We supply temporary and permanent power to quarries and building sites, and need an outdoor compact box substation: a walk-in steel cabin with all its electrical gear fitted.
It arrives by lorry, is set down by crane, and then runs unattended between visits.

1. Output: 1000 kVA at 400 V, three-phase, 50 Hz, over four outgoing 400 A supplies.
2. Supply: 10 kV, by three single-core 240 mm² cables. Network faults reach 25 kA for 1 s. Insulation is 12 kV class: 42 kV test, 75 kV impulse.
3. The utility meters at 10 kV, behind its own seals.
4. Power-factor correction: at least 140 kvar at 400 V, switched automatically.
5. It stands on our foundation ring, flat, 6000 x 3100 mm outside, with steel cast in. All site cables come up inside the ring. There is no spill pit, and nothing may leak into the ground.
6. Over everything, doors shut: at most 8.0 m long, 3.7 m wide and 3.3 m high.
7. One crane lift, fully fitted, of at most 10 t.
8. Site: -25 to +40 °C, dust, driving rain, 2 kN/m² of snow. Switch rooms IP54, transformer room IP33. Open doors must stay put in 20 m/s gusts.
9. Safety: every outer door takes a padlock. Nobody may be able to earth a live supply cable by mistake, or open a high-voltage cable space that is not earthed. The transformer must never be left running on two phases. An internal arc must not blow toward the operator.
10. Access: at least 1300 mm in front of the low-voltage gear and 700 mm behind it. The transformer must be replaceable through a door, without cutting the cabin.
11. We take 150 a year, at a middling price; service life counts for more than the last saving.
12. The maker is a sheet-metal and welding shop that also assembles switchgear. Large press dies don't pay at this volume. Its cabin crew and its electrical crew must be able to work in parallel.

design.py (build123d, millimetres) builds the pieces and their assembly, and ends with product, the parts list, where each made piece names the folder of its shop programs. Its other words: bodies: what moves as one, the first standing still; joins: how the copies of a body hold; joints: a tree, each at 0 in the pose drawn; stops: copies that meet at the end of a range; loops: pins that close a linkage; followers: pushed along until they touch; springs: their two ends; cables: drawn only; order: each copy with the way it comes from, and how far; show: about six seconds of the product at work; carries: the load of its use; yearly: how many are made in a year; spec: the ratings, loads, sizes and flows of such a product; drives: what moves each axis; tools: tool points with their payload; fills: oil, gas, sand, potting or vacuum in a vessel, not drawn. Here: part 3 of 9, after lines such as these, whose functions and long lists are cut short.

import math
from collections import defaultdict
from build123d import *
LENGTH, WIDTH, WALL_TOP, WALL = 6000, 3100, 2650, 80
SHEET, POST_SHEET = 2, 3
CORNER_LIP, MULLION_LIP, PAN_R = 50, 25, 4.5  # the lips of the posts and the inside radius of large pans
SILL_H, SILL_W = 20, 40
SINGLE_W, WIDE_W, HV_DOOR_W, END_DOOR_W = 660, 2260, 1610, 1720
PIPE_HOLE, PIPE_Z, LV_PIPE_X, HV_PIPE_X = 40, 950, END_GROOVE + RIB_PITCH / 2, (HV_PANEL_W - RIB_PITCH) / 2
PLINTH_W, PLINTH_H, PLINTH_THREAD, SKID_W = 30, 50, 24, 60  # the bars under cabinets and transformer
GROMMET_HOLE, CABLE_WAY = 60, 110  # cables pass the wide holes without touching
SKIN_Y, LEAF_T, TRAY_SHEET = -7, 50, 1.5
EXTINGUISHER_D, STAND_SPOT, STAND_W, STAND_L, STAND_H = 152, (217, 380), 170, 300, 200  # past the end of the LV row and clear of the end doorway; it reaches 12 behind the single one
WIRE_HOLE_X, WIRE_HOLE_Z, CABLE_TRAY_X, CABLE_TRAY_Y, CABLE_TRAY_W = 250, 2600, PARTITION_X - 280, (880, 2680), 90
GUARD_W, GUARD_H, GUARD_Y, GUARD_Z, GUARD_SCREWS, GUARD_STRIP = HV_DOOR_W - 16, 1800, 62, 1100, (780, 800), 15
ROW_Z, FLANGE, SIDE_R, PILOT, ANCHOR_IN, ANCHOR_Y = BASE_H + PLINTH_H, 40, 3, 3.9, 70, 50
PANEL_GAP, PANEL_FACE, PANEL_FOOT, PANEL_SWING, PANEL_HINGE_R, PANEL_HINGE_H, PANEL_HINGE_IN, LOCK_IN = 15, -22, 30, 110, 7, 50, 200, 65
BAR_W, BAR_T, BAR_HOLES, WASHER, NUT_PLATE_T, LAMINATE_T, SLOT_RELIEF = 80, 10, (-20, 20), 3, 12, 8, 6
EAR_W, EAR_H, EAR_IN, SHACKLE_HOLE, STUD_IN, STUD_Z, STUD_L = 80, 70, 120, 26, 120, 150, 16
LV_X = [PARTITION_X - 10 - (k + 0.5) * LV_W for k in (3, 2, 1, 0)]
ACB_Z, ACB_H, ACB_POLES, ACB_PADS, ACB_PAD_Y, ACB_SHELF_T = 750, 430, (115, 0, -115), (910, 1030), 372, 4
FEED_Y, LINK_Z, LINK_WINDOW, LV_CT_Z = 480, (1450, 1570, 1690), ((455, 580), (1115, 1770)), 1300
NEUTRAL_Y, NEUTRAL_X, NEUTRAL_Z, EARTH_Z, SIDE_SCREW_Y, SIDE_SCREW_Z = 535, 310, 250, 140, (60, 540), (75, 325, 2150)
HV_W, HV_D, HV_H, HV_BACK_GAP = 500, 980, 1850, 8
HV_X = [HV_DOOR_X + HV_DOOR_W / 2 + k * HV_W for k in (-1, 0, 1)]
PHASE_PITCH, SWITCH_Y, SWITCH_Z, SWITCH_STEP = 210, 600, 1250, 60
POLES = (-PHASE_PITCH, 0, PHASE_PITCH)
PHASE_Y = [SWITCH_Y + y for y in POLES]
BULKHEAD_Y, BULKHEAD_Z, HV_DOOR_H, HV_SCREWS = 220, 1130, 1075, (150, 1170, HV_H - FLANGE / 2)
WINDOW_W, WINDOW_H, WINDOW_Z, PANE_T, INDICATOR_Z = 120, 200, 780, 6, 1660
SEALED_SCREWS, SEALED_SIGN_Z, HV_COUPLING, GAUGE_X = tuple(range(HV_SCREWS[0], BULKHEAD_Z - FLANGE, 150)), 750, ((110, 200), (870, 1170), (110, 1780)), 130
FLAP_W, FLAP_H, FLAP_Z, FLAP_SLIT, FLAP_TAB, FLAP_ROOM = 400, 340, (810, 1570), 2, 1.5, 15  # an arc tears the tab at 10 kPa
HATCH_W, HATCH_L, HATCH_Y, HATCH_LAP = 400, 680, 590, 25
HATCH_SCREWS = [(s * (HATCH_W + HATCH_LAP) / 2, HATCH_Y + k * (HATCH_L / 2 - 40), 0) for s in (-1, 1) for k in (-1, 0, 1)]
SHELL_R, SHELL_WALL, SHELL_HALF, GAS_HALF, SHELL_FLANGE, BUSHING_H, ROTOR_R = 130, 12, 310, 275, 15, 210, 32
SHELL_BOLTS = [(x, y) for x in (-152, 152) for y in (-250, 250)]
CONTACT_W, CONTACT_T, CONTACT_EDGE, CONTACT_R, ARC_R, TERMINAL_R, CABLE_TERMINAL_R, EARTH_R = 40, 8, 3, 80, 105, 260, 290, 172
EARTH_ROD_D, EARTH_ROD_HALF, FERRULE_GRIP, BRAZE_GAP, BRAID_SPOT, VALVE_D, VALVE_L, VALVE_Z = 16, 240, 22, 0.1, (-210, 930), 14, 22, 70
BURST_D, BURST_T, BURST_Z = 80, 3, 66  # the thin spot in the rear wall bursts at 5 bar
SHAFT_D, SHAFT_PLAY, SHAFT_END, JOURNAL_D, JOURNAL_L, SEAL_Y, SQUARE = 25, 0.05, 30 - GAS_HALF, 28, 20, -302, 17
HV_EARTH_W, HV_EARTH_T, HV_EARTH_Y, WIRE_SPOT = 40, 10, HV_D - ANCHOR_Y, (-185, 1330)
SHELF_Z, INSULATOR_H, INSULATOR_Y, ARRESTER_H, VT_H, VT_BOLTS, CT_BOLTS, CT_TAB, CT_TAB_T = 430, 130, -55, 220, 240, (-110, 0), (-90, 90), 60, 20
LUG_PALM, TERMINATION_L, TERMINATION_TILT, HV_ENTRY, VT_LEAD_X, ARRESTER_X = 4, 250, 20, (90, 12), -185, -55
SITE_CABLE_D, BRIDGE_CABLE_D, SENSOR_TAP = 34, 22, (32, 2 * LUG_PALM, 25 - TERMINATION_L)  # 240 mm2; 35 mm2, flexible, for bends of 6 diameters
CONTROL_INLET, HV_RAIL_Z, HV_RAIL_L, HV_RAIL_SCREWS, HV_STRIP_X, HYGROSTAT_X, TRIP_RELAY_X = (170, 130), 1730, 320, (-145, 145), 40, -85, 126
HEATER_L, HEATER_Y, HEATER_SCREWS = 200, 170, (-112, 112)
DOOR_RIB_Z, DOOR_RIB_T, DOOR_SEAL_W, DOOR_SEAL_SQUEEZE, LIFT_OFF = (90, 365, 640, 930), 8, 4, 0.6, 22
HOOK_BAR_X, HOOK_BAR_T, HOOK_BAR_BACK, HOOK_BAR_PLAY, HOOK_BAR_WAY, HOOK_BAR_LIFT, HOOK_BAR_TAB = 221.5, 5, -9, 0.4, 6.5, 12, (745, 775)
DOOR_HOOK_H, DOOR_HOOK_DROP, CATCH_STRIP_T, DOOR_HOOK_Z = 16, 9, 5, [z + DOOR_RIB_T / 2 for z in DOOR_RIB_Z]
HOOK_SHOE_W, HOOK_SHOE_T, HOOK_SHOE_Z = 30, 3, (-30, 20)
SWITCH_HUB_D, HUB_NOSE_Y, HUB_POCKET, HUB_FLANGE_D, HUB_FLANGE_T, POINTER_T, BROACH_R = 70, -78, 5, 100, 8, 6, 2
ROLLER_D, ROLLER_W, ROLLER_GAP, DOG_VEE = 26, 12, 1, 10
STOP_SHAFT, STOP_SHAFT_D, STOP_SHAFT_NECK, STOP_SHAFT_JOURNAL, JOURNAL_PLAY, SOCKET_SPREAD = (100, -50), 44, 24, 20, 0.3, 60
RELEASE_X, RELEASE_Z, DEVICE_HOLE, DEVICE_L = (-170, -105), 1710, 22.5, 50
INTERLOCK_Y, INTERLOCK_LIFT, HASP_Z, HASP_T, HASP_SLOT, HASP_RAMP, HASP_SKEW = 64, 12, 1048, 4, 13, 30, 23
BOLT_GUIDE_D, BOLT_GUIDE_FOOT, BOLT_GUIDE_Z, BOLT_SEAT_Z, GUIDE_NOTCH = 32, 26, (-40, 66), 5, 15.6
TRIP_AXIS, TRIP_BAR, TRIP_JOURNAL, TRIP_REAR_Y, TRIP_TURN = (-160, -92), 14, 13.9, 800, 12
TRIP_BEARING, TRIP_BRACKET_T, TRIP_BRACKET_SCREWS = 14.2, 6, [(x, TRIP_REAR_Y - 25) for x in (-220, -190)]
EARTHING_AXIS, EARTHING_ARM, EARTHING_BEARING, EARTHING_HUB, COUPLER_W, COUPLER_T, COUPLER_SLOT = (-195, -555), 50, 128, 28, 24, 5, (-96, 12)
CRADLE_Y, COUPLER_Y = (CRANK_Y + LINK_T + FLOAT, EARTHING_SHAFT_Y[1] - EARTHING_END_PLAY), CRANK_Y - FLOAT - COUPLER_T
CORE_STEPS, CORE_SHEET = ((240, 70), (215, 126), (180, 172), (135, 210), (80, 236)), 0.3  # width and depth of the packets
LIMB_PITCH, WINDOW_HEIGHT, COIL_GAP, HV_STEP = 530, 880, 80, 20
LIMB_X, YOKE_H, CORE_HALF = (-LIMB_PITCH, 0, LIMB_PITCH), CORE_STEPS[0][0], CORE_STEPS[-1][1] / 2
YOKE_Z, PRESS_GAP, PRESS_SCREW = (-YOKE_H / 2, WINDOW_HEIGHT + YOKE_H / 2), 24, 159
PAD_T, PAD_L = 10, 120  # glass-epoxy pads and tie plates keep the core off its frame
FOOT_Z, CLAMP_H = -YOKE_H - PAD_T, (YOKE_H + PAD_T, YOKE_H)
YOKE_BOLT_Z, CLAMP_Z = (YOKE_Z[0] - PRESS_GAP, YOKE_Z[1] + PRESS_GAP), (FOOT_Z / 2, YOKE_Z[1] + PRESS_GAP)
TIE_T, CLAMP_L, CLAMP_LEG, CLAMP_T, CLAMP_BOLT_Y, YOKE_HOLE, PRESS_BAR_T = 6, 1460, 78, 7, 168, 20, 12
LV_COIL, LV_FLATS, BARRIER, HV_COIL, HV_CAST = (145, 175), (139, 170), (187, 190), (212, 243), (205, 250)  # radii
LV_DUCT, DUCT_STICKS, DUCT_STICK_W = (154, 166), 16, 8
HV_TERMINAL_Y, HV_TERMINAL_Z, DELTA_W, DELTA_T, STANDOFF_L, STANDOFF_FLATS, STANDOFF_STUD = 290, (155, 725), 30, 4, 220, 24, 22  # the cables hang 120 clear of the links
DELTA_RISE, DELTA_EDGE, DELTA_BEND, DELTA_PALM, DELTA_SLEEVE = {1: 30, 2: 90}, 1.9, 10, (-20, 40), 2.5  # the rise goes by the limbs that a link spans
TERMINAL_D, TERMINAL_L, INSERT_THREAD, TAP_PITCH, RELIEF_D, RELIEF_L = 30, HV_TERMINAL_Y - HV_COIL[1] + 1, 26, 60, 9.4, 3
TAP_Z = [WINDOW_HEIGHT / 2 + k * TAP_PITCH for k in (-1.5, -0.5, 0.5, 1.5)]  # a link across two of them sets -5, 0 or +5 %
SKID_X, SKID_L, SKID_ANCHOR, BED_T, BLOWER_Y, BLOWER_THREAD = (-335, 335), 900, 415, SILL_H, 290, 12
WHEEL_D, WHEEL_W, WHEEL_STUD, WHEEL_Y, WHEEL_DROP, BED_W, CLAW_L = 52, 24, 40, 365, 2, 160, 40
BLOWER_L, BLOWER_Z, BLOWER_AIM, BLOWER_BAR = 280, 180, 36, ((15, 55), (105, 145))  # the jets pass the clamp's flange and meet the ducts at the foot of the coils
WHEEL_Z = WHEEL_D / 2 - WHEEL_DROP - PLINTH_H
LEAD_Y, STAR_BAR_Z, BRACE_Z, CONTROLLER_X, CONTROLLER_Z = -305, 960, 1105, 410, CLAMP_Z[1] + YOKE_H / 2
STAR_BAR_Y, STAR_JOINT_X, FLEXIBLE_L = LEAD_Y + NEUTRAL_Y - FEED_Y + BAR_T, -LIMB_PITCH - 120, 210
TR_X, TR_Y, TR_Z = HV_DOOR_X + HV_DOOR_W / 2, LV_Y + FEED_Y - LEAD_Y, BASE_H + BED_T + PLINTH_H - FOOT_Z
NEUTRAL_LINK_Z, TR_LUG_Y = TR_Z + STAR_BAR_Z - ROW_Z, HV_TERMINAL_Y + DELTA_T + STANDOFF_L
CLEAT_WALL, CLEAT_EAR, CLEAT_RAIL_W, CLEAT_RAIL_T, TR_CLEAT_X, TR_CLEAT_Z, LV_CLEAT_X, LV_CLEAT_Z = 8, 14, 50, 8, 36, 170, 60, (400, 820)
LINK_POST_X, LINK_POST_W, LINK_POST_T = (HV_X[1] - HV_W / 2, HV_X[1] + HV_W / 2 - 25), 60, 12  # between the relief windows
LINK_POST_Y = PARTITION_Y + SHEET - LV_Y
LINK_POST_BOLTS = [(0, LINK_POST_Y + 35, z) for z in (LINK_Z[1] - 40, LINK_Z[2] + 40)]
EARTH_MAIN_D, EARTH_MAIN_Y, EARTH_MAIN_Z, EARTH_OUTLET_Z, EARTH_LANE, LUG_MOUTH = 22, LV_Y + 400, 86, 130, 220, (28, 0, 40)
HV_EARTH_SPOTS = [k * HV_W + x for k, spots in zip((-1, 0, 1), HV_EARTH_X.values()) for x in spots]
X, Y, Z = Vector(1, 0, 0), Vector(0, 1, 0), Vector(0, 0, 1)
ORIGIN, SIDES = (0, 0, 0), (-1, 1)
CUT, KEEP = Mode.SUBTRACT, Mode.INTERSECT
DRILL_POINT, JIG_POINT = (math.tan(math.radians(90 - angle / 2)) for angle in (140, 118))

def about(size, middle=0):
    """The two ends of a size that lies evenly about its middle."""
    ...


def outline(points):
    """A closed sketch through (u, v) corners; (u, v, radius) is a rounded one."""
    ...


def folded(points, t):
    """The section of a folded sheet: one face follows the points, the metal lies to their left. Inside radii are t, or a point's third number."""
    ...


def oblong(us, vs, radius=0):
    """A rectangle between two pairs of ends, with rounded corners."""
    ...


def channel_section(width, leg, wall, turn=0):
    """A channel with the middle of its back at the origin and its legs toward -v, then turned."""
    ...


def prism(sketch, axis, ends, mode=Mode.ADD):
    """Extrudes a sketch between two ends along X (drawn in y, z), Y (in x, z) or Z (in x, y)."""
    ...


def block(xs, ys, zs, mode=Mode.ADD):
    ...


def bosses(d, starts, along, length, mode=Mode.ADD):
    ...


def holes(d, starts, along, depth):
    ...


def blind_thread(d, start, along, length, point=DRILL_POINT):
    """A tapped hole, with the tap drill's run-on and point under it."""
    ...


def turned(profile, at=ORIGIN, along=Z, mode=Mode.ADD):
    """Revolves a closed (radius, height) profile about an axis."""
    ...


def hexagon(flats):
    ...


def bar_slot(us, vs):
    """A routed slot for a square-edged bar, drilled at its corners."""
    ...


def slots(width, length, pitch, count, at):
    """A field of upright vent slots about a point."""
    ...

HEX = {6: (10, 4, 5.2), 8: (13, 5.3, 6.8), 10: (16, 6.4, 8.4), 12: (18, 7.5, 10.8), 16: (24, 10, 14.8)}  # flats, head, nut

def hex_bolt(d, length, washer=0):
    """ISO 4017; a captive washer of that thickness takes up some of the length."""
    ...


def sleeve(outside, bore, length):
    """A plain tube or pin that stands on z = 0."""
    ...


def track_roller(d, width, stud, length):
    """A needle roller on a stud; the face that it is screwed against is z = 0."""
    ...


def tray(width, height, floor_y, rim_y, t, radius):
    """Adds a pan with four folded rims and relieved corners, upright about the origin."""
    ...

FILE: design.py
def make_extinguisher_stand():
    half = STAND_L / 2
    with BuildPart() as piece:
        prism(folded([(half, 0), (half, STAND_H), (-half, STAND_H), (-half, 0)], SHEET), X, about(STAND_W))
        holes(EXTINGUISHER_D + 4, [Z * STAND_H], -Z, SHEET)
    return piece.part


def make_cable_tray():
    """Hangs from the ceiling by one side, so that cables are laid in over the other."""
    with BuildPart() as piece:
        prism(folded([(-30, -SHEET), (0, -SHEET), (0, -75), (CABLE_TRAY_W, -75), (CABLE_TRAY_W, -50)], SHEET), Y, CABLE_TRAY_Y)
    return piece.part


def make_transformer_guard():
    with BuildPart() as piece:
        tray(GUARD_W, GUARD_H, 0, -16, TRAY_SHEET, PAN_R)
        prism(slots(11, 470, (30, 510), (48, 3), (0, 0)), Y, (-TRAY_SHEET, 0), CUT)
        holes(7, [(a * GUARD_SCREWS[0], 0, b * GUARD_SCREWS[1]) for a in SIDES for b in SIDES], -Y, TRAY_SHEET)
    return piece.part


def make_guard_cleat():
    """Shuts the gap beside the guard, and is narrow between its two ears so that the transformer passes."""
    post_x = HV_DOOR_W / 2 - GUARD_SCREWS[0]
    with BuildPart() as piece:
        block((post_x - GUARD_STRIP, post_x), (0, 6), about(GUARD_H))
        for s in SIDES:
            block((-13, post_x), (0, 6), about(40, s * GUARD_SCREWS[1]))
        holes(6, [Z * s * GUARD_SCREWS[1] for s in SIDES], Y, 6)  # M6
    return piece.part


# ================================================================ Copper bars
def lap(x, y, z):
    """The four holes of a joint between two 80 mm bars (DIN 43673)."""
    return [(x + a, y, z + b) for a in BAR_HOLES for b in BAR_HOLES]


def flat_bar(xs, zs, *groups):
    """A straight bar on edge; each group is a diameter and the (x, y, z) of its holes."""
    with BuildPart() as piece:
        block(xs, (0, BAR_T), zs)
        for d, starts in groups:
            holes(d, starts, Y, BAR_T)
    return piece.part


def nut_plate(zs):
    """Backs four bolts in two rows, where no spanner reaches."""
    with BuildPart() as piece:
        prism(oblong(about(BAR_W - 4), (zs[0] - 18, zs[1] + 18), 8), Y, (-NUT_PLATE_T, 0))
        holes(12, [(x, 0, z) for x in BAR_HOLES for z in zs], -Y, NUT_PLATE_T)  # M12
    return piece.part


def make_nut_plate():
    return nut_plate(BAR_HOLES)


def make_neutral_nut_plate():
    return nut_plate((EARTH_Z, NEUTRAL_Z))


# ================================================================ Transformer
def core_leg(corners):
    """Packets of sheet with 45 degree mitres; corners gives a packet's outline from half its width."""
    with BuildPart() as piece:
        for width, depth in CORE_STEPS:
            prism(outline(corners(width / 2)), Y, about(depth))
    return piece.part


def make_outer_limb():
    foot, head = YOKE_Z
    return core_leg(lambda h: [(-h, foot - h), (h, foot + h), (h, head - h), (-h, head + h)])


def make_centre_limb():
    foot, head = YOKE_Z
    return core_leg(lambda h: [(0, foot), (h, foot + h), (h, head - h), (0, head), (-h, head - h), (-h, foot + h)])


def make_core_yoke():
    """About its middle line, with the vee for the centre limb toward -z; the bolts pass through it in insulating sleeves."""
    p = LIMB_PITCH
    packets = core_leg(lambda h: [(-p - h, h), (h - p, -h), (-h, -h), (0, 0), (h, -h), (p - h, -h), (p + h, h)])
    with BuildPart() as piece:
        add(packets)
        holes(YOKE_HOLE, [(x, -CORE_HALF, PRESS_GAP) for x in LIMB_X], Y, 2 * CORE_HALF)
    return piece.part


def make_tie_plate():
    with BuildPart() as piece:
        block(about(60), about(TIE_T), (YOKE_BOLT_Z[0] - 40, YOKE_BOLT_Z[1] + 40))
        holes(YOKE_HOLE, [(0, -TIE_T / 2, z) for z in YOKE_BOLT_Z], Y, TIE_T)
    return piece.part


def yoke_clamp(upper):
    """A channel with its back on y = 0; the upper ones carry the coils' pressure screws, the lead braces and the controller."""
    back = CORE_HALF + TIE_T
    with BuildPart() as piece:
        prism(channel_section(CLAMP_H[upper], CLAMP_LEG, CLAMP_T, 90), X, about(CLAMP_L))
        holes(YOKE_HOLE, [(x, 0, YOKE_BOLT_Z[upper] - CLAMP_Z[upper]) for x in LIMB_X], Y, CLAMP_T)
        if upper:
            holes(13.5, [(x, 0, BRACE_Z - CLAMP_Z[1]) for x in LIMB_X], Y, CLAMP_T)
            holes(25, [(s * (CLAMP_L / 2 - 90), 0, 70) for s in SIDES], Y, CLAMP_T)  # for shackles
            holes(6, [(x, CLAMP_BOLT_Y - back, YOKE_H / 2) for x in about(220, CONTROLLER_X)], -Z, CLAMP_T)  # M6
            holes(13.5, [(x + s * PRESS_SCREW, PRESS_SCREW - back, -YOKE_H / 2) for x in LIMB_X for s in SIDES], Z, CLAMP_T)
        else:
            holes(13.5, [(x, CLAMP_BOLT_Y - back, FOOT_Z / 2) for x in SKID_X], Z, CLAMP_T)
    return piece.part


def make_pressure_screw():
    """Its pad stands on z = 0."""
    with BuildPart() as piece:
        turned([(0, 0), (20, 0), (20, 5), (9, 8), (6, 8), (6, 60), (0, 60)])
        prism(hexagon(6), Z, (52, 60), CUT)
    return piece.part


def make_pressure_bar():
    """Takes the threads of the pressure screws, and spreads their thrust under the clamp's flange."""
    with BuildPart() as piece:
        block(about(CLAMP_L), about(40), (-PRESS_BAR_T, 0))
        holes(12, [X * (x + s * PRESS_SCREW) for x in LIMB_X for s in SIDES], -Z, PRESS_BAR_T)  # M12
    return piece.part


def make_lower_yoke_clamp():
    return yoke_clamp(False)


def make_upper_yoke_clamp():
    return yoke_clamp(True)


def make_skid():
    with BuildPart() as piece:
        block(about(SKID_W), about(SKID_L), (-PLINTH_H, 0))
        holes(13.5, [Y * SKID_ANCHOR], -Z, PLINTH_H)
        holes(20, [(-SKID_W / 2, s * WHEEL_Y, WHEEL_Z) for s in SIDES], X, SKID_W)  # M20 x 1.5
        blind_thread(10, (0, SKID_L / 2, -PLINTH_H / 2), -Y, BLOWER_THREAD, JIG_POINT)  # earth terminal
        for s in SIDES:
            blind_thread(12, Y * s * CLAMP_BOLT_Y, -Z, PLINTH_THREAD, JIG_POINT)
            blind_thread(6, Y * s * BLOWER_Y, -Z, BLOWER_THREAD, JIG_POINT)
    return piece.part


def make_transformer_bed():
    """A runway, level with the sill. The two wheels of a skid run on either side of it, and at the end drop into their pockets, so that the skid stands on the bed."""
    track = SKID_W / 2 + ROLLER_GAP + WHEEL_W / 2
    with BuildPart() as piece:
        block(about(BED_W), (-SKID_L / 2 - CLAW_L - 10, WIDTH - SILL_W - TR_Y), (0, BED_T))
        for s in SIDES:
            prism(oblong(about(WHEEL_W + 8, s * track), about(28, s * WHEEL_Y), 4), Z, (0, BED_T), CUT)
        holes(12, [Y * SKID_ANCHOR], Z, BED_T)  # M12
    return piece.part


def make_skid_claw():
    """Stops the skid's far end and holds it down, where no spanner reaches."""
    jaw = PLINTH_H + WHEEL_DROP + 0.5
    with BuildPart() as piece:
        prism(outline([(-CLAW_L, 0), (0, 0), (0, jaw), (20, jaw), (32, jaw + 5), (32, jaw + 30, 8), (-CLAW_L, jaw + 30, 20)]), X, about(BED_T))
    return piece.part


def make_skid_wheel():
    return track_roller(WHEEL_D, WHEEL_W, 20, WHEEL_STUD)


def make_core_pad():
    with BuildPart() as piece:
        block(about(SKID_W), about(PAD_L), (0, PAD_T))
    return piece.part


def make_skid_bolt():
    return hex_bolt(12, 65, WASHER)


def make_coil_block():
    with BuildPart() as piece:
        inner, step, outer = LV_COIL[0] - 5, HV_CAST[0] - 8, HV_CAST[1] + 5
        prism(outline([(inner, 0), (outer, 0), (outer, COIL_GAP + HV_STEP, 3), (step, COIL_GAP + HV_STEP, 3), (step, COIL_GAP, 3), (inner, COIL_GAP)]), Y, about(50))
    return piece.part


def make_lv_winding():
    """Copper foil, with an air duct on glass-fibre sticks wound in half way; the start and finish bars are welded on along the two flats."""
    zs = (COIL_GAP, WINDOW_HEIGHT - COIL_GAP)
    with BuildSketch() as duct:
        Circle(LV_DUCT[1])
        Circle(LV_DUCT[0], mode=CUT)
        with PolarLocations(sum(LV_DUCT) / 2, DUCT_STICKS):
            Rectangle(LV_COIL[1] - LV_COIL[0], DUCT_STICK_W, mode=CUT)
        Polygon((0, 0), *(polar(2 * LV_DUCT[1], s * 360 / DUCT_STICKS - 90) for s in SIDES), align=None, mode=CUT)
    with BuildPart() as piece:
        turned([(LV_COIL[0], zs[0]), (LV_COIL[1], zs[0]), (LV_COIL[1], zs[1]), (LV_COIL[0], zs[1])])
        block(about(BAR_W + 10), (-LV_FLATS[0], -LV_COIL[0] - 5), zs)
        block(about(2 * BAR_W), (-LV_FLATS[1], -LV_COIL[1] - 5), zs, CUT)
        prism(duct.sketch, Z, zs, CUT)
    return piece.part


def make_barrier_tube():
    return sleeve(2 * BARRIER[1], 2 * BARRIER[0], WINDOW_HEIGHT - 2 * COIL_GAP)


def make_hv_winding():
    zs = about(WINDOW_HEIGHT - 2 * (COIL_GAP + HV_STEP + 30), WINDOW_HEIGHT / 2)
    with BuildPart() as piece:
        turned([(HV_COIL[0], zs[0]), (HV_COIL[1], zs[0]), (HV_COIL[1], zs[1]), (HV_COIL[0], zs[1])])
        block(about(BAR_W), (HV_COIL[1] - 1, HV_CAST[1]), zs, CUT)  # seat of the terminals
    return piece.part


def make_hv_coil_casting():
    winding, (inner, outer), foot, top = make_hv_winding(), HV_CAST, COIL_GAP + HV_STEP, WINDOW_HEIGHT - COIL_GAP - HV_STEP
    with BuildPart() as piece:
        turned([(inner, foot), (outer, foot), (outer, top), (inner, top)])
        prism(outline([(-75, outer - 20), (75, outer - 20), (45, HV_TERMINAL_Y - 5, 12), (-45, HV_TERMINAL_Y - 5, 12)]), Z, (foot, top))
        add(winding, mode=CUT)
        holes(TERMINAL_D, [(0, HV_TERMINAL_Y, z) for z in (*HV_TERMINAL_Z, *TAP_Z)], -Y, TERMINAL_L)
    return piece.part

def make_coil_terminal():
    with BuildPart() as piece:
        bosses(TERMINAL_D, [ORIGIN], -Z, TERMINAL_L)
        blind_thread(12, ORIGIN, -Z, INSERT_THREAD)
    return piece.part


def make_terminal_standoff():
    with BuildPart() as piece:
        prism(hexagon(STANDOFF_FLATS), Z, (0, STANDOFF_L))
        turned([(0, 0), (RELIEF_D / 2, 0), (RELIEF_D / 2, -RELIEF_L), (6, -RELIEF_L), (6, 1.5 - STANDOFF_STUD), (4.5, -STANDOFF_STUD), (0, -STANDOFF_STUD)])  # M12, with its relief
        blind_thread(12, Z * STANDOFF_L, -Z, INSERT_THREAD)
    return piece.part


def make_tap_link():
    with BuildPart() as piece:
        block(about(DELTA_W), (0, DELTA_T), about(TAP_PITCH + DELTA_W))
        holes(13.5, [Z * z for z in about(TAP_PITCH)], Y, DELTA_T)
    return piece.part


def delta_path(limbs):
    """The middle line of a strap from the top of one HV coil to the foot of another."""
    span, rise, (end, knee) = math.hypot(limbs * LIMB_PITCH, HV_TERMINAL_Z[1] - HV_TERMINAL_Z[0]), DELTA_RISE[limbs], DELTA_PALM
    half = [Vector(x, y + DELTA_T / 2) for x, y in ((end, 0), (knee, 0), (knee + rise, rise))]
    return half + [Vector(span - corner.X, corner.Y) for corner in half[::-1]]


def strap(corners, cover=0):
    """Round-edged bar along the corners, or the cover that lies on it."""
    with BuildPart() as piece:
        with BuildLine() as path:
            FilletPolyline(*corners, radius=DELTA_BEND)
        with BuildSketch(Plane(path.wire() @ 0, x_dir=Z, z_dir=path.wire() % 0)):
            RectangleRounded(DELTA_W + 2 * cover, DELTA_T + 2 * cover, DELTA_EDGE + cover)
            if cover:
                RectangleRounded(DELTA_W, DELTA_T, DELTA_EDGE, mode=CUT)
        sweep()
    return piece.part


def delta_link(limbs):
    corners = delta_path(limbs)
    bar = strap(corners)
    with BuildPart() as piece:
        add(bar)
        holes(13.5, [ORIGIN, X * (corners[-1].X + DELTA_PALM[0])], Y, DELTA_T)
    return piece.part


def delta_sleeve(limbs):
    """Insulates a link where it crosses the others and the taps; only the palms stay bare."""
    _, start, *crown, end, _ = delta_path(limbs)
    return strap([start + (8, 8), *crown, end + (-8, 8)], DELTA_SLEEVE)


def make_short_delta_link():
    return delta_link(1)


def make_long_delta_link():
    return delta_link(2)


def make_short_delta_sleeve():
    return delta_sleeve(1)


def make_long_delta_sleeve():
    return delta_sleeve(2)


def make_cable_bracket():
    """Lies on the lower clamp, and holds a cable half way between the floor and its termination."""
    face = TR_LUG_Y + 2 * LUG_PALM - BRIDGE_CABLE_D / 2 - CLEAT_WALL - CLEAT_RAIL_T
    with BuildPart() as piece:
        prism(folded([(face, TR_CLEAT_Z + 20), (face, CLEAT_RAIL_T, 12), (CORE_HALF + 20, CLEAT_RAIL_T)], CLEAT_RAIL_T), X, about(CLEAT_RAIL_W))
        holes(10, [(0, face, TR_CLEAT_Z)], Y, CLEAT_RAIL_T)  # M10
    return piece.part


def phase_lead(phase):
    knee, joint = WINDOW_HEIGHT - COIL_GAP + 30, ROW_Z + LINK_Z[phase] - TR_Z
    with BuildPart() as piece:
        prism(folded([(-LV_FLATS[1], COIL_GAP), (-LV_FLATS[1], knee), (LEAD_Y + BAR_T, knee), (LEAD_Y + BAR_T, joint + BAR_W / 2)], BAR_T), X, about(BAR_W))
        holes(13.5, [*lap(0, LEAD_Y, joint), (0, LEAD_Y, BRACE_Z)], Y, BAR_T)
    return piece.part


def make_l1_lead():
    return phase_lead(0)


def make_l2_lead():
    return phase_lead(1)


def make_l3_lead():
    return phase_lead(2)


def make_star_lead():
    start, knee, y = BAR_T - LV_FLATS[0], WINDOW_HEIGHT - 20, STAR_BAR_Y + 2 * BAR_T
    with BuildPart() as piece:
        prism(folded([(start, COIL_GAP), (start, knee), (y, knee), (y, STAR_BAR_Z + BAR_W / 2)], BAR_T), X, about(BAR_W))
    return piece.part


BRACE_L = -LEAD_Y - BAR_T - CORE_HALF - TIE_T - CLAMP_T


def post_insulator(height, core, shed, sheds):
    """A ribbed post with an M12 insert in each end."""
    pitch = (height - 30) / sheds
    ribs = [(r, 15 + (k + part) * pitch) for k in range(sheds) for r, part in ((core / 2, 0.15), (shed / 2, 0.35), (shed / 2, 0.5), (core / 2, 0.85))]
    with BuildPart() as piece:
        turned([(0, 26), (6, 26), (6, 0), (core / 2, 0), *ribs, (core / 2, height), (6, height), (6, height - 26), (0, height - 26)])
    return piece.part


def make_lead_brace():
    return post_insulator(BRACE_L, 40, 54, 4)


def link(length):
    return flat_bar((-length - BAR_W / 2, -FLEXIBLE_L), about(BAR_W), (13.5, lap(-length, 0, 0)))


def make_flexible_connector():
    """Slack braid between two pressed palms, one of them brazed to the link: it takes up 5 mm each way, and the core's hum."""
    palm = flat_bar(about(BAR_W), about(BAR_W), (13.5, lap(0, 0, 0)))
    with BuildPart() as piece:
        add(palm)
        block((-FLEXIBLE_L, 30 - FLEXIBLE_L), (0, BAR_T), about(BAR_W))
        for z in BAR_HOLES:
            prism(oblong((0, BAR_T), about(BAR_W / 2 - 1, z), 4), X, (30 - FLEXIBLE_L, -BAR_W / 2))
    return piece.part


def phase_link(phase):
    return link(TR_X + LIMB_X[phase] - LV_X[3] - ACB_POLES[phase])


def make_l1_link():
    return phase_link(0)


def make_l2_link():
    return phase_link(1)


def make_l3_link():
    return phase_link(2)


def make_star_bar():
    """Brazed across the three star leads."""
    return flat_bar((STAR_JOINT_X - BAR_W / 2, LIMB_PITCH + BAR_W / 2), about(BAR_W), (13.5, lap(STAR_JOINT_X, 0, 0)))


def make_neutral_link():
    return link(TR_X + STAR_JOINT_X - LV_X[3] - NEUTRAL_X)


LINK_SLOTS = [(about(BAR_T + 0.6, y + BAR_T / 2), about(BAR_W + 1, z)) for y, z in [(NEUTRAL_Y, NEUTRAL_LINK_Z), *((FEED_Y + BAR_T, z) for z in LINK_Z)]]


def make_link_bushing_plate():
    """Shuts the partition's window, and braces the four links against short-circuit forces."""
    (near, far), (foot, head) = LINK_WINDOW
    with BuildPart() as piece:
        prism(oblong((near - 8, far + 25), (foot - 25, head + 25), 8), X, (0, LAMINATE_T))
        for ys, zs in LINK_SLOTS:
            prism(bar_slot(ys, zs), X, (0, LAMINATE_T), CUT)
    return piece.part


def make_link_post():
    """Stands on edge against the long partition, from floor to ceiling."""
    with BuildPart() as piece:
        block((0, LINK_POST_T), (LINK_POST_Y, LINK_POST_Y + LINK_POST_W), (-PLINTH_H, WALL_TOP - ROW_Z))
        holes(12, LINK_POST_BOLTS, X, LINK_POST_T)  # M12
    return piece.part


def make_link_support():
    """Holds the two long links just before their braids: a through fault then bends them with 25 MPa."""
    with BuildPart() as piece:
        prism(oblong((LINK_POST_Y + 10, FEED_Y + 2 * BAR_T + 35), (LINK_Z[1] - BAR_W, LINK_Z[2] + BAR_W), 8), X, (-LAMINATE_T, 0))
        for ys, zs in LINK_SLOTS[2:]:
            prism(bar_slot(ys, zs), X, (-LAMINATE_T, 0), CUT)
        holes(13.5, LINK_POST_BOLTS, -X, LAMINATE_T)
    return piece.part


def make_coil_blower():
    """A bar with a cross-flow fan for each coil; the outlets point up and toward -y."""
    aim, (ys, zs) = Pos(0, BLOWER_Z) * Rot(0, 0, BLOWER_AIM), BLOWER_BAR
    scroll = outline([(-60, -60, 58), (60, -60, 58), (60, 30, 20), (25, 62), (-25, 62), (-60, 30, 20)])
    with BuildPart() as piece:
        block(about(CLAMP_L), ys, zs)
        for x, side in zip(LIMB_X, (-1, 1, 1)):
            prism(aim * scroll, X, about(BLOWER_L, x))
            prism(aim * oblong(about(44), (30, 70)), X, about(BLOWER_L - 20, x), CUT)  # outlet
            for v in (-18, -4, 10):
                prism(aim * oblong((50, 70), (v, v + 8)), X, about(BLOWER_L - 20, x), CUT)  # inlet grille
            bosses(90, [(x + side * BLOWER_L / 2, 0, BLOWER_Z)], X * side, 60)  # motor
        for x in SKID_X:
            block(about(50, x), (-30, ys[1]), (0, 3))
            block(about(50, x), (ys[0] + 10, ys[1]), (3, zs[0]))
        holes(7, [(x, 0, 0) for x in SKID_X], Z, 3)
    return piece.part


def make_temperature_controller():
    with BuildPart() as piece:
        prism(oblong(about(190), about(66), 4), Z, (0, 160))
        block(about(245), about(40), (0, 3))
        block(about(130), (31, 33), (95, 140), CUT)
        bosses(12, [(x, 33, 55) for x in (-45, -15, 15, 45)], Y, 2)
        holes(7, [(x, 0, 0) for x in about(220)], Z, 3)
    return piece.part


def termination(palm, barrel, core):
    """The palm lies on y = 0 and the cable leaves toward -z; barrel and core are radii."""
    sheds = [(core + r, z - down) for z in (-105, -135) for r, down in ((0, 0), (8, 8), (0, 10))]
    with BuildPart() as piece:
        prism(oblong(about(palm), (-35, 14), 6), Y, (0, LUG_PALM))
        turned([(0, -28), (barrel, -28), (barrel, -65), (core, -80), *sheds, (core, -170), (core + 3, -180), (core + 3, -TERMINATION_L), (0, -TERMINATION_L)], at=(0, 2 * LUG_PALM, 0))
        holes(13, [ORIGIN], Y, LUG_PALM)
    return piece.part


def make_cable_termination():
    return termination(26, 7, 13)


def make_site_termination():
    """With the collar and socket of its capacitive voltage sensor."""
    body, (x, y, z) = termination(36, 11, 18), SENSOR_TAP
    with BuildPart() as piece:
        add(body)
        bosses(50, [(0, y, z - 15)], Z, 30)
        bosses(10, [(0, y, z)], X, x)
    return piece.part


# ================================================================ Pieces that both rows of cabinets share
def anchors(width, depth):
    return [(s * (width / 2 - ANCHOR_IN), y) for s in SIDES for y in (ANCHOR_Y, depth - ANCHOR_Y)]


def cover_screws(width, heights, y=0):
    return [(s * (width - FLANGE) / 2, y, z) for s in SIDES for z in heights]


def rail_anchors(width, count):
    return [X * (k * width + s * (width / 2 - ANCHOR_IN)) for k in range(count) for s in SIDES]


def row_rail(width, count):
    with BuildPart() as piece:
        block((-width / 2, (count - 0.5) * width), about(PLINTH_W), (-PLINTH_H, 0))
        for at in rail_anchors(width, count):
            blind_thread(12, at, -Z, PLINTH_THREAD, JIG_POINT)
    return piece.part


def cabinet_side(depth, height, screws, windows=(), pilots=(), d=PILOT):
    """A web on x = 0 with two lifting ears, and a flange toward +x at the front and at the back."""
    with BuildPart() as piece:
        prism(folded([(FLANGE, depth), (0, depth, SIDE_R), (0, 0, SIDE_R), (FLANGE, 0)], SHEET), Z, (0, height))
        for y in (EAR_IN, depth - EAR_IN):
            prism(oblong(about(EAR_W, y), about(2 * EAR_H, height), 30), X, (0, SHEET))
            holes(SHACKLE_HOLE, [(0, y, height + EAR_H / 2)], X, SHEET)
        holes(PILOT, [(FLANGE / 2, 0, z) for z in screws], Y, depth)
        holes(d, pilots, X, SHEET)
        for ys, zs in windows:
            prism(oblong(ys, zs, 15), X, (0, SHEET), CUT)
    return piece.part


def cabinet_deck(width, depth, floor=True, entries=(), d=GROMMET_HOLE):
    """The floor or, upside down, the top; its flanges lap those of the sides."""
    with BuildPart() as piece:
        prism(folded([(SHEET, FLANGE), (SHEET, 0), (depth - SHEET, 0), (depth - SHEET, FLANGE)], SHEET), X, about(width - 2 * (SHEET + SIDE_R)))
        if floor:
            holes(14, [(x, y, 0) for x, y in anchors(width, depth)], Z, SHEET)
        else:
            holes(PILOT, cover_screws(width, [FLANGE / 2]), Y, depth)
        holes(d, [(x, y, 0) for x, y in entries], Z, SHEET)
    return piece.part


def cabinet_shelf(width, ys, *groups, t=SHEET, notch=None):
    """Its top is z = 0 and its flanges lie on the side webs; each group is a diameter and the (x, y) of its holes."""
    half = width / 2 - SHEET
    with BuildPart() as piece:
        prism(folded([(half, -FLANGE), (half, 0), (-half, 0), (-half, -FLANGE)], t), Y, ys)
        for d, spots in groups:
            holes(d, [(x, y, 0) for x, y in spots], -Z, t)
        if notch:
            prism(oblong(*notch, 4), Z, (-t, 0), CUT)
    return piece.part


def cabinet_cover(width, zs, screws, *openings):
    with BuildPart() as piece:
        prism(oblong(about(width - 8), zs, 3), Y, (0, TRAY_SHEET))
        holes(6, cover_screws(width, screws), Y, TRAY_SHEET)
        for opening in openings:
            prism(opening, Y, (0, TRAY_SHEET), CUT)
    return piece.part


def cabinet_door(width, height, *openings):
    """A pan about its own middle; the openings are drawn at their heights in the cabinet."""
    with BuildPart() as piece:
        tray(width - 2 * PANEL_GAP, height, PANEL_FACE, -SHEET, TRAY_SHEET, PAN_R)
        holes(22.5, [(width / 2 - LOCK_IN, PANEL_FACE, 0)], Y, TRAY_SHEET)
        for opening in openings:
            prism(Pos(0, -PANEL_FOOT - height / 2) * opening, Y, (PANEL_FACE, PANEL_FACE + TRAY_SHEET), CUT)
    return piece.part


def cutout(size, x, z):
    """The square cutout of a panel instrument (IEC 61554)."""
    return oblong(about(size, x), about(size, z))


def polar(radius, degrees):
    return radius * math.cos(math.radians(degrees)), radius * math.sin(math.radians(degrees))


def make_cabinet_hinge_post():
    r = PANEL_HINGE_R - 0.5
    with BuildPart() as piece:
        prism(outline([(-r, -r, r), (r, -r, r), (r, -PANEL_FACE), (-r, -PANEL_FACE)]), Z, (-PANEL_HINGE_H, 0))
        prism(outline([(0, 0), polar(16, -PANEL_SWING - 45), polar(16, -PANEL_SWING)]), Z, (-PANEL_HINGE_H, 0))  # door stop
        bosses(6, [ORIGIN], Z, 20)
    return piece.part


def make_cabinet_hinge_barrel():
    r, leaf = PANEL_HINGE_R, 18
    with BuildPart() as piece:
        prism(outline([(-r, -r, r), (r, -r, r), (r, leaf), (0, leaf), (-r, r / 2)]), Z, (0, PANEL_HINGE_H))
        holes(6.2, [ORIGIN], Z, 22)
    return piece.part


def make_cabinet_lock_body():
    back, end = TRAY_SHEET, SHEET - PANEL_FACE
    with BuildPart() as piece:
        turned([(5.1, -4), (14, -4), (14, 0), (11.1, 0), (11.1, back), (11.7, back), (11.1, back + 5), (11.1, end), (5.1, end)], along=Y)
    return piece.part


def make_cabinet_lock_knob():
    end = SHEET - PANEL_FACE
    with BuildPart() as piece:
        bosses(24, [(0, -4, 0)], -Y, 4)
        prism(oblong(about(8), about(44), 3), Y, (-26, -8))
        bosses(18, [(0, -8, 0)], -Y, 19)  # lock cylinder
        block(about(2), (-27, -12), about(9), CUT)
        bosses(10, [(0, -4, 0)], Y, end + 4)
        block(about(7), (end, end + 4), about(7))
    return piece.part


def make_cabinet_lock_tongue():
    with BuildPart() as piece:
        prism(oblong((-10, LOCK_IN - FLANGE + 14), about(18), 6), Y, (0, 4))
        for s in SIDES:  # ramps, which draw the door onto its seal
            prism(outline([(0, s * 3), (2, s * 10), (0, s * 10)]), X, (12, LOCK_IN), CUT)
        block(about(7), (0, 4), about(7), CUT)
    return piece.part


def make_door_earth_stud():
    with BuildPart() as piece:
        turned([(0, 0), (7, 0), (7, 4), (3, 4), (3, STUD_L), (0, STUD_L)])
        prism(hexagon(HEX[6][0]), Z, (5, 5 + HEX[6][2]))
    return piece.part


def instrument(bezel, hole):
    """A panel instrument with its spring clips behind the sheet."""
    with BuildPart() as piece:
        prism(oblong(about(bezel), about(bezel), 3), Y, (-7, 0))
        block(about(bezel - 18), (-7, -6), (-bezel / 5, bezel / 2 - 9), CUT)
        bosses(9, [(x * bezel / 5, -7, -bezel / 3) for x in (-1.5, -0.5, 0.5, 1.5)], -Y, 1)
        block(about(hole - 0.6), (0, 65), about(hole - 0.6))
        prism(outline([(-hole / 2 - 0.6, TRAY_SHEET), (hole / 2 + 0.6, TRAY_SHEET), (hole / 2 - 1, 7), (1 - hole / 2, 7)]), Z, about(16))
    return piece.part


def make_panel_meter():
    return instrument(96, 92)


def make_power_factor_controller():
    return instrument(144, 138)


# ================================================================ HV cubicles
HV_BUS_WINDOW = ((BULKHEAD_Y + 30, HV_D - 30), (SWITCH_Z + 80, HV_H - 70))
HV_EARTH_NOTCH = (about(HV_EARTH_W + 20, HV_EARTH_Y), (-20, 15))
HV_DECK_Y = (BULKHEAD_Y + SHEET, HV_D - 3 * SHEET)


def make_hv_rail():
    return row_rail(HV_W, len(HV_X))


def hook_slots(x):
    """High enough for the door to be lifted off its hinges."""
    return [oblong(about(2 * HOOK_BAR_WAY, x), (z - 1, z + DOOR_HOOK_H + LIFT_OFF + 2), 1) for z in DOOR_HOOK_Z]


def slotted_side(side):
    """With the slots for a door's hooks in the flange that is in front when it stands on the right."""
    with BuildPart() as piece:
        add(side)
        for slot in hook_slots(HV_W / 2 - HOOK_BAR_X - 1):
            prism(slot, Y, (HV_D - SHEET, HV_D), CUT)
    return piece.part


def make_hv_end_side():
    return slotted_side(cabinet_side(HV_D, HV_H, HV_SCREWS, pilots=[(0, HV_D / 2, EARTH_OUTLET_Z)], d=PIPE_HOLE))


def make_hv_left_side():
    return cabinet_side(HV_D, HV_H, SEALED_SCREWS + HV_SCREWS[1:], [HV_BUS_WINDOW, HV_EARTH_NOTCH], [(0, y, z) for y, z in HV_COUPLING])


def make_hv_right_side():
    windows = [([HV_D - y for y in ys[::-1]], zs) for ys, zs in (HV_BUS_WINDOW, HV_EARTH_NOTCH)]
    return slotted_side(cabinet_side(HV_D, HV_H, SEALED_SCREWS + HV_SCREWS[1:], windows, [(0, HV_D - y, z) for y, z in HV_COUPLING], 5.5))


def make_hv_floor():
    deck = cabinet_deck(HV_W, HV_D, entries=[(HV_ENTRY[0], y + HV_ENTRY[1]) for y in PHASE_Y])
    with BuildPart() as piece:
        add(deck)
        holes(PILOT, [(x, HEATER_Y, 0) for x in HEATER_SCREWS], Z, SHEET)
    return piece.part


def make_metering_floor():
    return cabinet_deck(HV_W, HV_D)


def make_hv_earth_bar():
    """Lies under the rear anchors, which bond it to each cubicle; every lead has a terminal of its own."""
    bolts = [(k * HV_W + s * (HV_W / 2 - ANCHOR_IN), 0, 0) for k in (-1, 0, 1) for s in SIDES]
    with BuildPart() as piece:
        block(about(2 * bolts[-1][0] + HV_EARTH_W), about(HV_EARTH_W), (0, HV_EARTH_T))
        holes(13.5, bolts, Z, HV_EARTH_T)
        holes(10, [X * x for x in HV_EARTH_SPOTS], Z, HV_EARTH_T)  # M10
    return piece.part


def hatched_top(*inlets):
    deck = cabinet_deck(HV_W, HV_D, False, [(-x, y) for x, y in inlets], PIPE_HOLE)
    with BuildPart() as piece:
        add(deck)
        prism(oblong(about(HATCH_W), about(HATCH_L, HATCH_Y), 15), Z, (0, SHEET), CUT)
        holes(PILOT, HATCH_SCREWS, Z, SHEET)
    return piece.part


def make_hv_top():
    return hatched_top()


def make_feeder_top():
    return hatched_top(CONTROL_INLET)


def make_busbar_hatch():
    """Unscrewed from above with the row in place, it opens on the busbar joints, the current transformers and the gas valves."""
    with BuildPart() as piece:
        prism(oblong(about(HATCH_W + 2 * HATCH_LAP), about(HATCH_L + 2 * HATCH_LAP, HATCH_Y), 8), Z, (0, POST_SHEET))
        holes(6, HATCH_SCREWS, Z, POST_SHEET)
    return piece.part


def bulkhead(switched, wired):
    """Floor and back of the mechanism chamber; that of the fused switch also carries the terminals, and passes the trip shaft and the earthing link."""
    with BuildPart() as piece:
        prism(folded([(BULKHEAD_Y, HV_H - SHEET - 1), (BULKHEAD_Y, BULKHEAD_Z), (SHEET, BULKHEAD_Z), (SHEET, BULKHEAD_Z - FLANGE)], SHEET), X, about(HV_W - 2 * (SHEET + SIDE_R)))
        holes(PIPE_HOLE, [(WIRE_SPOT[0], BULKHEAD_Y, WIRE_SPOT[1])], Y, SHEET)
        if switched:
            holes(SHAFT_D + 3, [(0, BULKHEAD_Y, SWITCH_Z)], Y, SHEET)
            holes(BOLT_GUIDE_FOOT + 0.2, [(0, INTERLOCK_Y, BULKHEAD_Z)], -Z, SHEET)
        if wired:
            holes(PIPE_HOLE, [(*CONTROL_INLET, BULKHEAD_Z)], -Z, SHEET)
        if switched and wired:
            holes(TRIP_BAR + 8, [(TRIP_AXIS[0], BULKHEAD_Y, SWITCH_Z + TRIP_AXIS[1])], Y, SHEET)
            holes(PILOT, [(x, BULKHEAD_Y, HV_RAIL_Z) for x in HV_RAIL_SCREWS], Y, SHEET)
            prism(oblong(COUPLER_SLOT, (COUPLER_Y - 2, COUPLER_Y + COUPLER_T + 2), 2), Z, (BULKHEAD_Z - SHEET, BULKHEAD_Z), CUT)
    return piece.part


def make_incoming_bulkhead():
    return bulkhead(switched=True, wired=False)


def make_metering_bulkhead():
    return bulkhead(switched=False, wired=True)


def make_feeder_bulkhead():
    return bulkhead(switched=True, wired=True)


def make_switch_deck():
    """Open to the rear, where the switch slides in."""
    groups = (9, [(x, SWITCH_Y + y) for x, y in SHELL_BOLTS]), (PIPE_HOLE, [BRAID_SPOT]), (6.6, TRIP_BRACKET_SCREWS)
    return cabinet_shelf(HV_W, HV_DECK_Y, *groups, notch=(about(2 * SHELL_R + 10), (SWITCH_Y - SHELL_HALF - 5, HV_D + 10)))


def make_metering_deck():
    return cabinet_shelf(HV_W, HV_DECK_Y, (13.5, [(x, y) for x in CT_BOLTS for y in PHASE_Y]), (90, [(VT_LEAD_X, y) for y in PHASE_Y]))


def hv_shelf(fixings, way):
    cables = [(HV_ENTRY[0], y + HV_ENTRY[1]) for y in PHASE_Y]
    return cabinet_shelf(HV_W, (BULKHEAD_Y, HV_D - 80), (13.5, [(x, y + INSULATOR_Y) for x in fixings for y in PHASE_Y]), (way, cables))


def make_hv_shelf():
    return hv_shelf(VT_BOLTS, CABLE_WAY)


def make_incoming_shelf():
    """Its glands cleat the site cables just under their terminations."""
    return hv_shelf([ARRESTER_X], GROMMET_HOLE)


def make_hv_rear_cover():
    """A relief flap behind the cable chamber and one behind the busbars; each bends out along its top edge."""
    with BuildSketch() as slits:
        with Locations(*((0, z) for z in FLAP_Z)):
            Rectangle(FLAP_W, FLAP_H)
            Rectangle(FLAP_TAB, FLAP_H, mode=CUT)
            with Locations((0, FLAP_SLIT)):
                Rectangle(FLAP_W - 2 * FLAP_SLIT, FLAP_H, mode=CUT)
    return cabinet_cover(HV_W, (4, HV_H - 4), HV_SCREWS[::2], slits.sketch)


def front_cover(*openings):
    hubs = Pos(0, SWITCH_Z) * Circle(SWITCH_HUB_D / 2 + 2), Pos(0, SWITCH_Z) * Pos(STOP_SHAFT) * Circle(STOP_SHAFT_D / 2 + 0.5)
    return cabinet_cover(HV_W, (BULKHEAD_Z + 5, HV_H - 4), HV_SCREWS[1:], cutout(92, 0, INDICATOR_Z), cutout(68, GAUGE_X, INDICATOR_Z), *hubs, *openings)


def make_hv_front_cover():
    return front_cover()


def make_incoming_front_cover():
    return front_cover(*(Pos(x, RELEASE_Z) * Circle(DEVICE_HOLE / 2) for x in RELEASE_X))  # 22 mm holes


def make_sealed_cover():
    """The voltage transformers are live with the busbars, so their chamber has no door: it is screwed shut against the same 30 kPa as the cable doors, and sealed by the utility."""
    return cabinet_cover(HV_W, (4, BULKHEAD_Z + 1), SEALED_SCREWS)


def make_metering_cover():
    return cabinet_cover(HV_W, (BULKHEAD_Z + 5, HV_H - 4), HV_SCREWS[1:], cutout(92, 0, INDICATOR_Z))


def make_cable_door():
    tab = oblong(about(HOOK_BAR_WAY + 0.5, HOOK_BAR_X), (HOOK_BAR_TAB[0] - 1, HOOK_BAR_TAB[1] + HOOK_BAR_LIFT))
    return cabinet_door(HV_W, HV_DOOR_H, oblong(about(WINDOW_W), about(WINDOW_H, WINDOW_Z), 12), tab)


def make_door_rib():
    """Spans the door's pan from rim to rim, and bridges the hook bar."""
    floor, back, rim, bridge = PANEL_FACE + TRAY_SHEET, -SHEET - 0.5, HV_W / 2 - PANEL_GAP - TRAY_SHEET - 0.5, HOOK_BAR_BACK + HOOK_BAR_PLAY
    near, far = about(HOOK_BAR_WAY, HOOK_BAR_X)
    heel, shoe = near - HOOK_SHOE_W - 2, floor + HOOK_SHOE_T + 2 * HOOK_BAR_PLAY
    notch = [(heel, floor), (heel, shoe, 1), (near, shoe), (near, bridge), (far, bridge), (far, floor)]
    with BuildPart() as piece:
        prism(outline([(-rim, back), (-rim, floor + 3), (3 - rim, floor), *notch, (rim - 3, floor), (rim, floor + 3), (rim, back)]), Z, about(DOOR_RIB_T))
    return piece.part


def make_hook_bar():
    """Its ramps lift it as the door shuts, and its weight drops it in; the tab in front lifts it out."""
    front, back, throat, (under, over) = PANEL_FACE + TRAY_SHEET + HOOK_BAR_PLAY, HOOK_BAR_BACK, SHEET + CATCH_STRIP_T + 0.8, HOOK_BAR_TAB
    with BuildPart() as piece:
        block(about(HOOK_BAR_T), (front, back), (DOOR_RIB_Z[0] - 30, DOOR_HOOK_Z[-1] + DOOR_HOOK_H))
        prism(outline([(front, under), (front, over), (front - 30, over, 8), (front - 30, under, 8)]), X, about(HOOK_BAR_T))
        for z in DOOR_HOOK_Z:
            nose = [(throat, z), (throat, z - DOOR_HOOK_DROP, 1), (throat + 3, z - DOOR_HOOK_DROP, 1), (throat + 22, z + 3, 3), (throat + 22, z + DOOR_HOOK_H, 5)]
            prism(outline([(back, z), *nose, (back, z + DOOR_HOOK_H)]), X, about(HOOK_BAR_T))
    return piece.part


def make_hook_shoe():
    """Runs under a rib and keeps the bar from twisting: the hooks' tips stray by 1.9, in slots that leave them 2.7."""
    with BuildPart() as piece:
        block((-HOOK_SHOE_W, 0), (0, HOOK_SHOE_T), HOOK_SHOE_Z)
    return piece.part


def make_catch_strip():
    """Backs the side's flange behind the hooks; it is notched for the lock's tongue."""
    edge, lock = HV_W / 2 - FLANGE, PANEL_FOOT + HV_DOOR_H / 2
    with BuildPart() as piece:
        prism(oblong((edge, HV_W / 2 - SHEET - SIDE_R), (2 * PANEL_FOOT, HV_DOOR_H - PANEL_FOOT), 3), Y, (0, CATCH_STRIP_T))
        for opening in (*hook_slots(HOOK_BAR_X + 1), oblong(about(36, edge), about(80, lock), 5)):
            prism(opening, Y, (0, CATCH_STRIP_T), CUT)
    return piece.part


def make_cable_door_seal():
    """Runs round the door's rim; at head and foot its lip stands further out, to reach the floor's and the bulkhead's flanges."""
    width = HV_W - 2 * PANEL_GAP
    with BuildPart() as piece:
        block(about(width), (-SHEET, DOOR_SEAL_SQUEEZE), about(HV_DOOR_H))
        block(about(HV_W - 2 * FLANGE - 2), (0, SHEET + DOOR_SEAL_SQUEEZE), about(HV_DOOR_H))
        block(about(width - 2 * DOOR_SEAL_W), about(4 * SHEET), about(HV_DOOR_H - 2 * DOOR_SEAL_W), CUT)
    return piece.part


def make_cable_door_window():
    with BuildPart() as piece:
        prism(oblong(about(WINDOW_W + 40), about(WINDOW_H + 40), 10), Y, (0, PANE_T))
    return piece.part


def make_cubicle_heater():
    """Keeps dew off the insulators."""
    with BuildPart() as piece:
        block(about(HEATER_L), about(70), (2, 45))
        prism(slots(HEATER_L, 7, (1, 11), (1, 6), (0, 0)), Z, (20, 45), CUT)
        prism(oblong(about(HEATER_L + 44), about(30), 4), Z, (0, 2))
        holes(5.5, [X * x for x in HEATER_SCREWS], Z, 2)
    return piece.part


# ---- Load switch, about its shaft at the middle pole; bearings count from the top toward +x
def bearing(radius, degrees):
    return polar(radius, 90 - degrees)


def arc_band(inner, outer):
    """The sector that the lower contact covers, from the earthed position round to the closed one."""
    with BuildSketch() as sketch:
        Circle(outer)
        Circle(inner, mode=CUT)
        Polygon((0, 0), bearing(2 * outer, 180), bearing(2 * outer, 2 * SWITCH_STEP - 10), align=None, mode=KEEP)
    return sketch.sketch


EARTH_TURN = Rot(0, -SWITCH_STEP, 0)

def switch_shell(side):
    """The upper (1) or lower (-1) half of the gas vessel, cast round its contacts."""
    earth, inside = EARTH_TURN.z_axis.direction, SHELL_R - SHELL_WALL
    contacts = [make_bus_contact(), EARTH_TURN * make_earth_contact()] if side > 0 else [UPRIGHT * make_cable_contact()]
    sheds = [(r, z + up) for z in (145, 170, 195) for r, up in ((34, 0), (50, 4), (50, 8), (34, 13))]
    ribs = [(inside - high, s * PHASE_PITCH / 2 + y) for s in SIDES for high, y in ((0, -6), (25, -3), (25, 3), (0, 6))]  # lengthen the creepage between the poles
    with BuildPart() as piece:
        bosses(2 * SHELL_R, [-Y * SHELL_HALF], Y, 2 * SHELL_HALF)
        block(about(3 * SHELL_R), about(3 * SHELL_HALF), (0, -side * 2 * SHELL_R), CUT)
        prism(oblong(about(2 * SHELL_R + 80), (-SHELL_HALF - 20, HV_DECK_Y[1] - SWITCH_Y), 15), Z, (0, side * SHELL_FLANGE))
        for y in POLES:
            turned([(0, 100), (38, 100), *sheds, (34, BUSHING_H), (0, BUSHING_H)], at=(0, y, 0), along=Z * side)
            if side > 0:
                turned([(0, 100), (32, 100), (28, EARTH_R - 25), (0, EARTH_R - 25)], at=(0, y, 0), along=earth)
        turned([(0, -GAS_HALF), (inside, -GAS_HALF), *ribs, (inside, GAS_HALF), (0, GAS_HALF)], along=Y, mode=CUT)
        for y in POLES:
            if side < 0:
                prism(arc_band(ARC_R, inside + 2), Y, about(CONTACT_T, y))
            add([Pos(0, y, 0) * contact for contact in contacts], mode=CUT)
        if side > 0:
            holes(VALVE_D, [(0, -GAS_HALF, VALVE_Z)], -Y, SHELL_HALF - GAS_HALF)
            holes(BURST_D, [(0, GAS_HALF + BURST_T, BURST_Z)], Y, SHELL_HALF - GAS_HALF)
        holes(JOURNAL_D, [-Y * (GAS_HALF + JOURNAL_L)], Y, 2 * (GAS_HALF + JOURNAL_L))
        holes(SHAFT_D + 0.4, [ORIGIN], -Y, 2 * SHELL_HALF)
        holes(SHAFT_D + 4.8, [Y * (SEAL_Y - 2)], Y, 4)  # O-ring groove
        holes(9, [(x, y, 0) for x, y in SHELL_BOLTS], Z * side, SHELL_FLANGE)
    return piece.part


def make_upper_switch_shell():
    return switch_shell(1)


def make_lower_switch_shell():
    return switch_shell(-1)


def fixed_contact(hole_r, d):
    """A length of round-edged bar."""
    with BuildPart() as piece:
        prism(oblong(about(CONTACT_W), about(CONTACT_T), CONTACT_EDGE), Z, (CONTACT_R, hole_r + 20))
        holes(d, [(0, -CONTACT_T / 2, hole_r)], Y, CONTACT_T)
    return piece.part


def make_bus_contact():
    return fixed_contact(TERMINAL_R, 13.5)  # bar end 40


def make_earth_contact():
    return fixed_contact(EARTH_R, EARTH_ROD_D + BRAZE_GAP)


def make_earthing_rod():
    """Brazed into the three earth contacts before they are cast in."""
    return sleeve(EARTH_ROD_D, 0, 2 * EARTH_ROD_HALF)
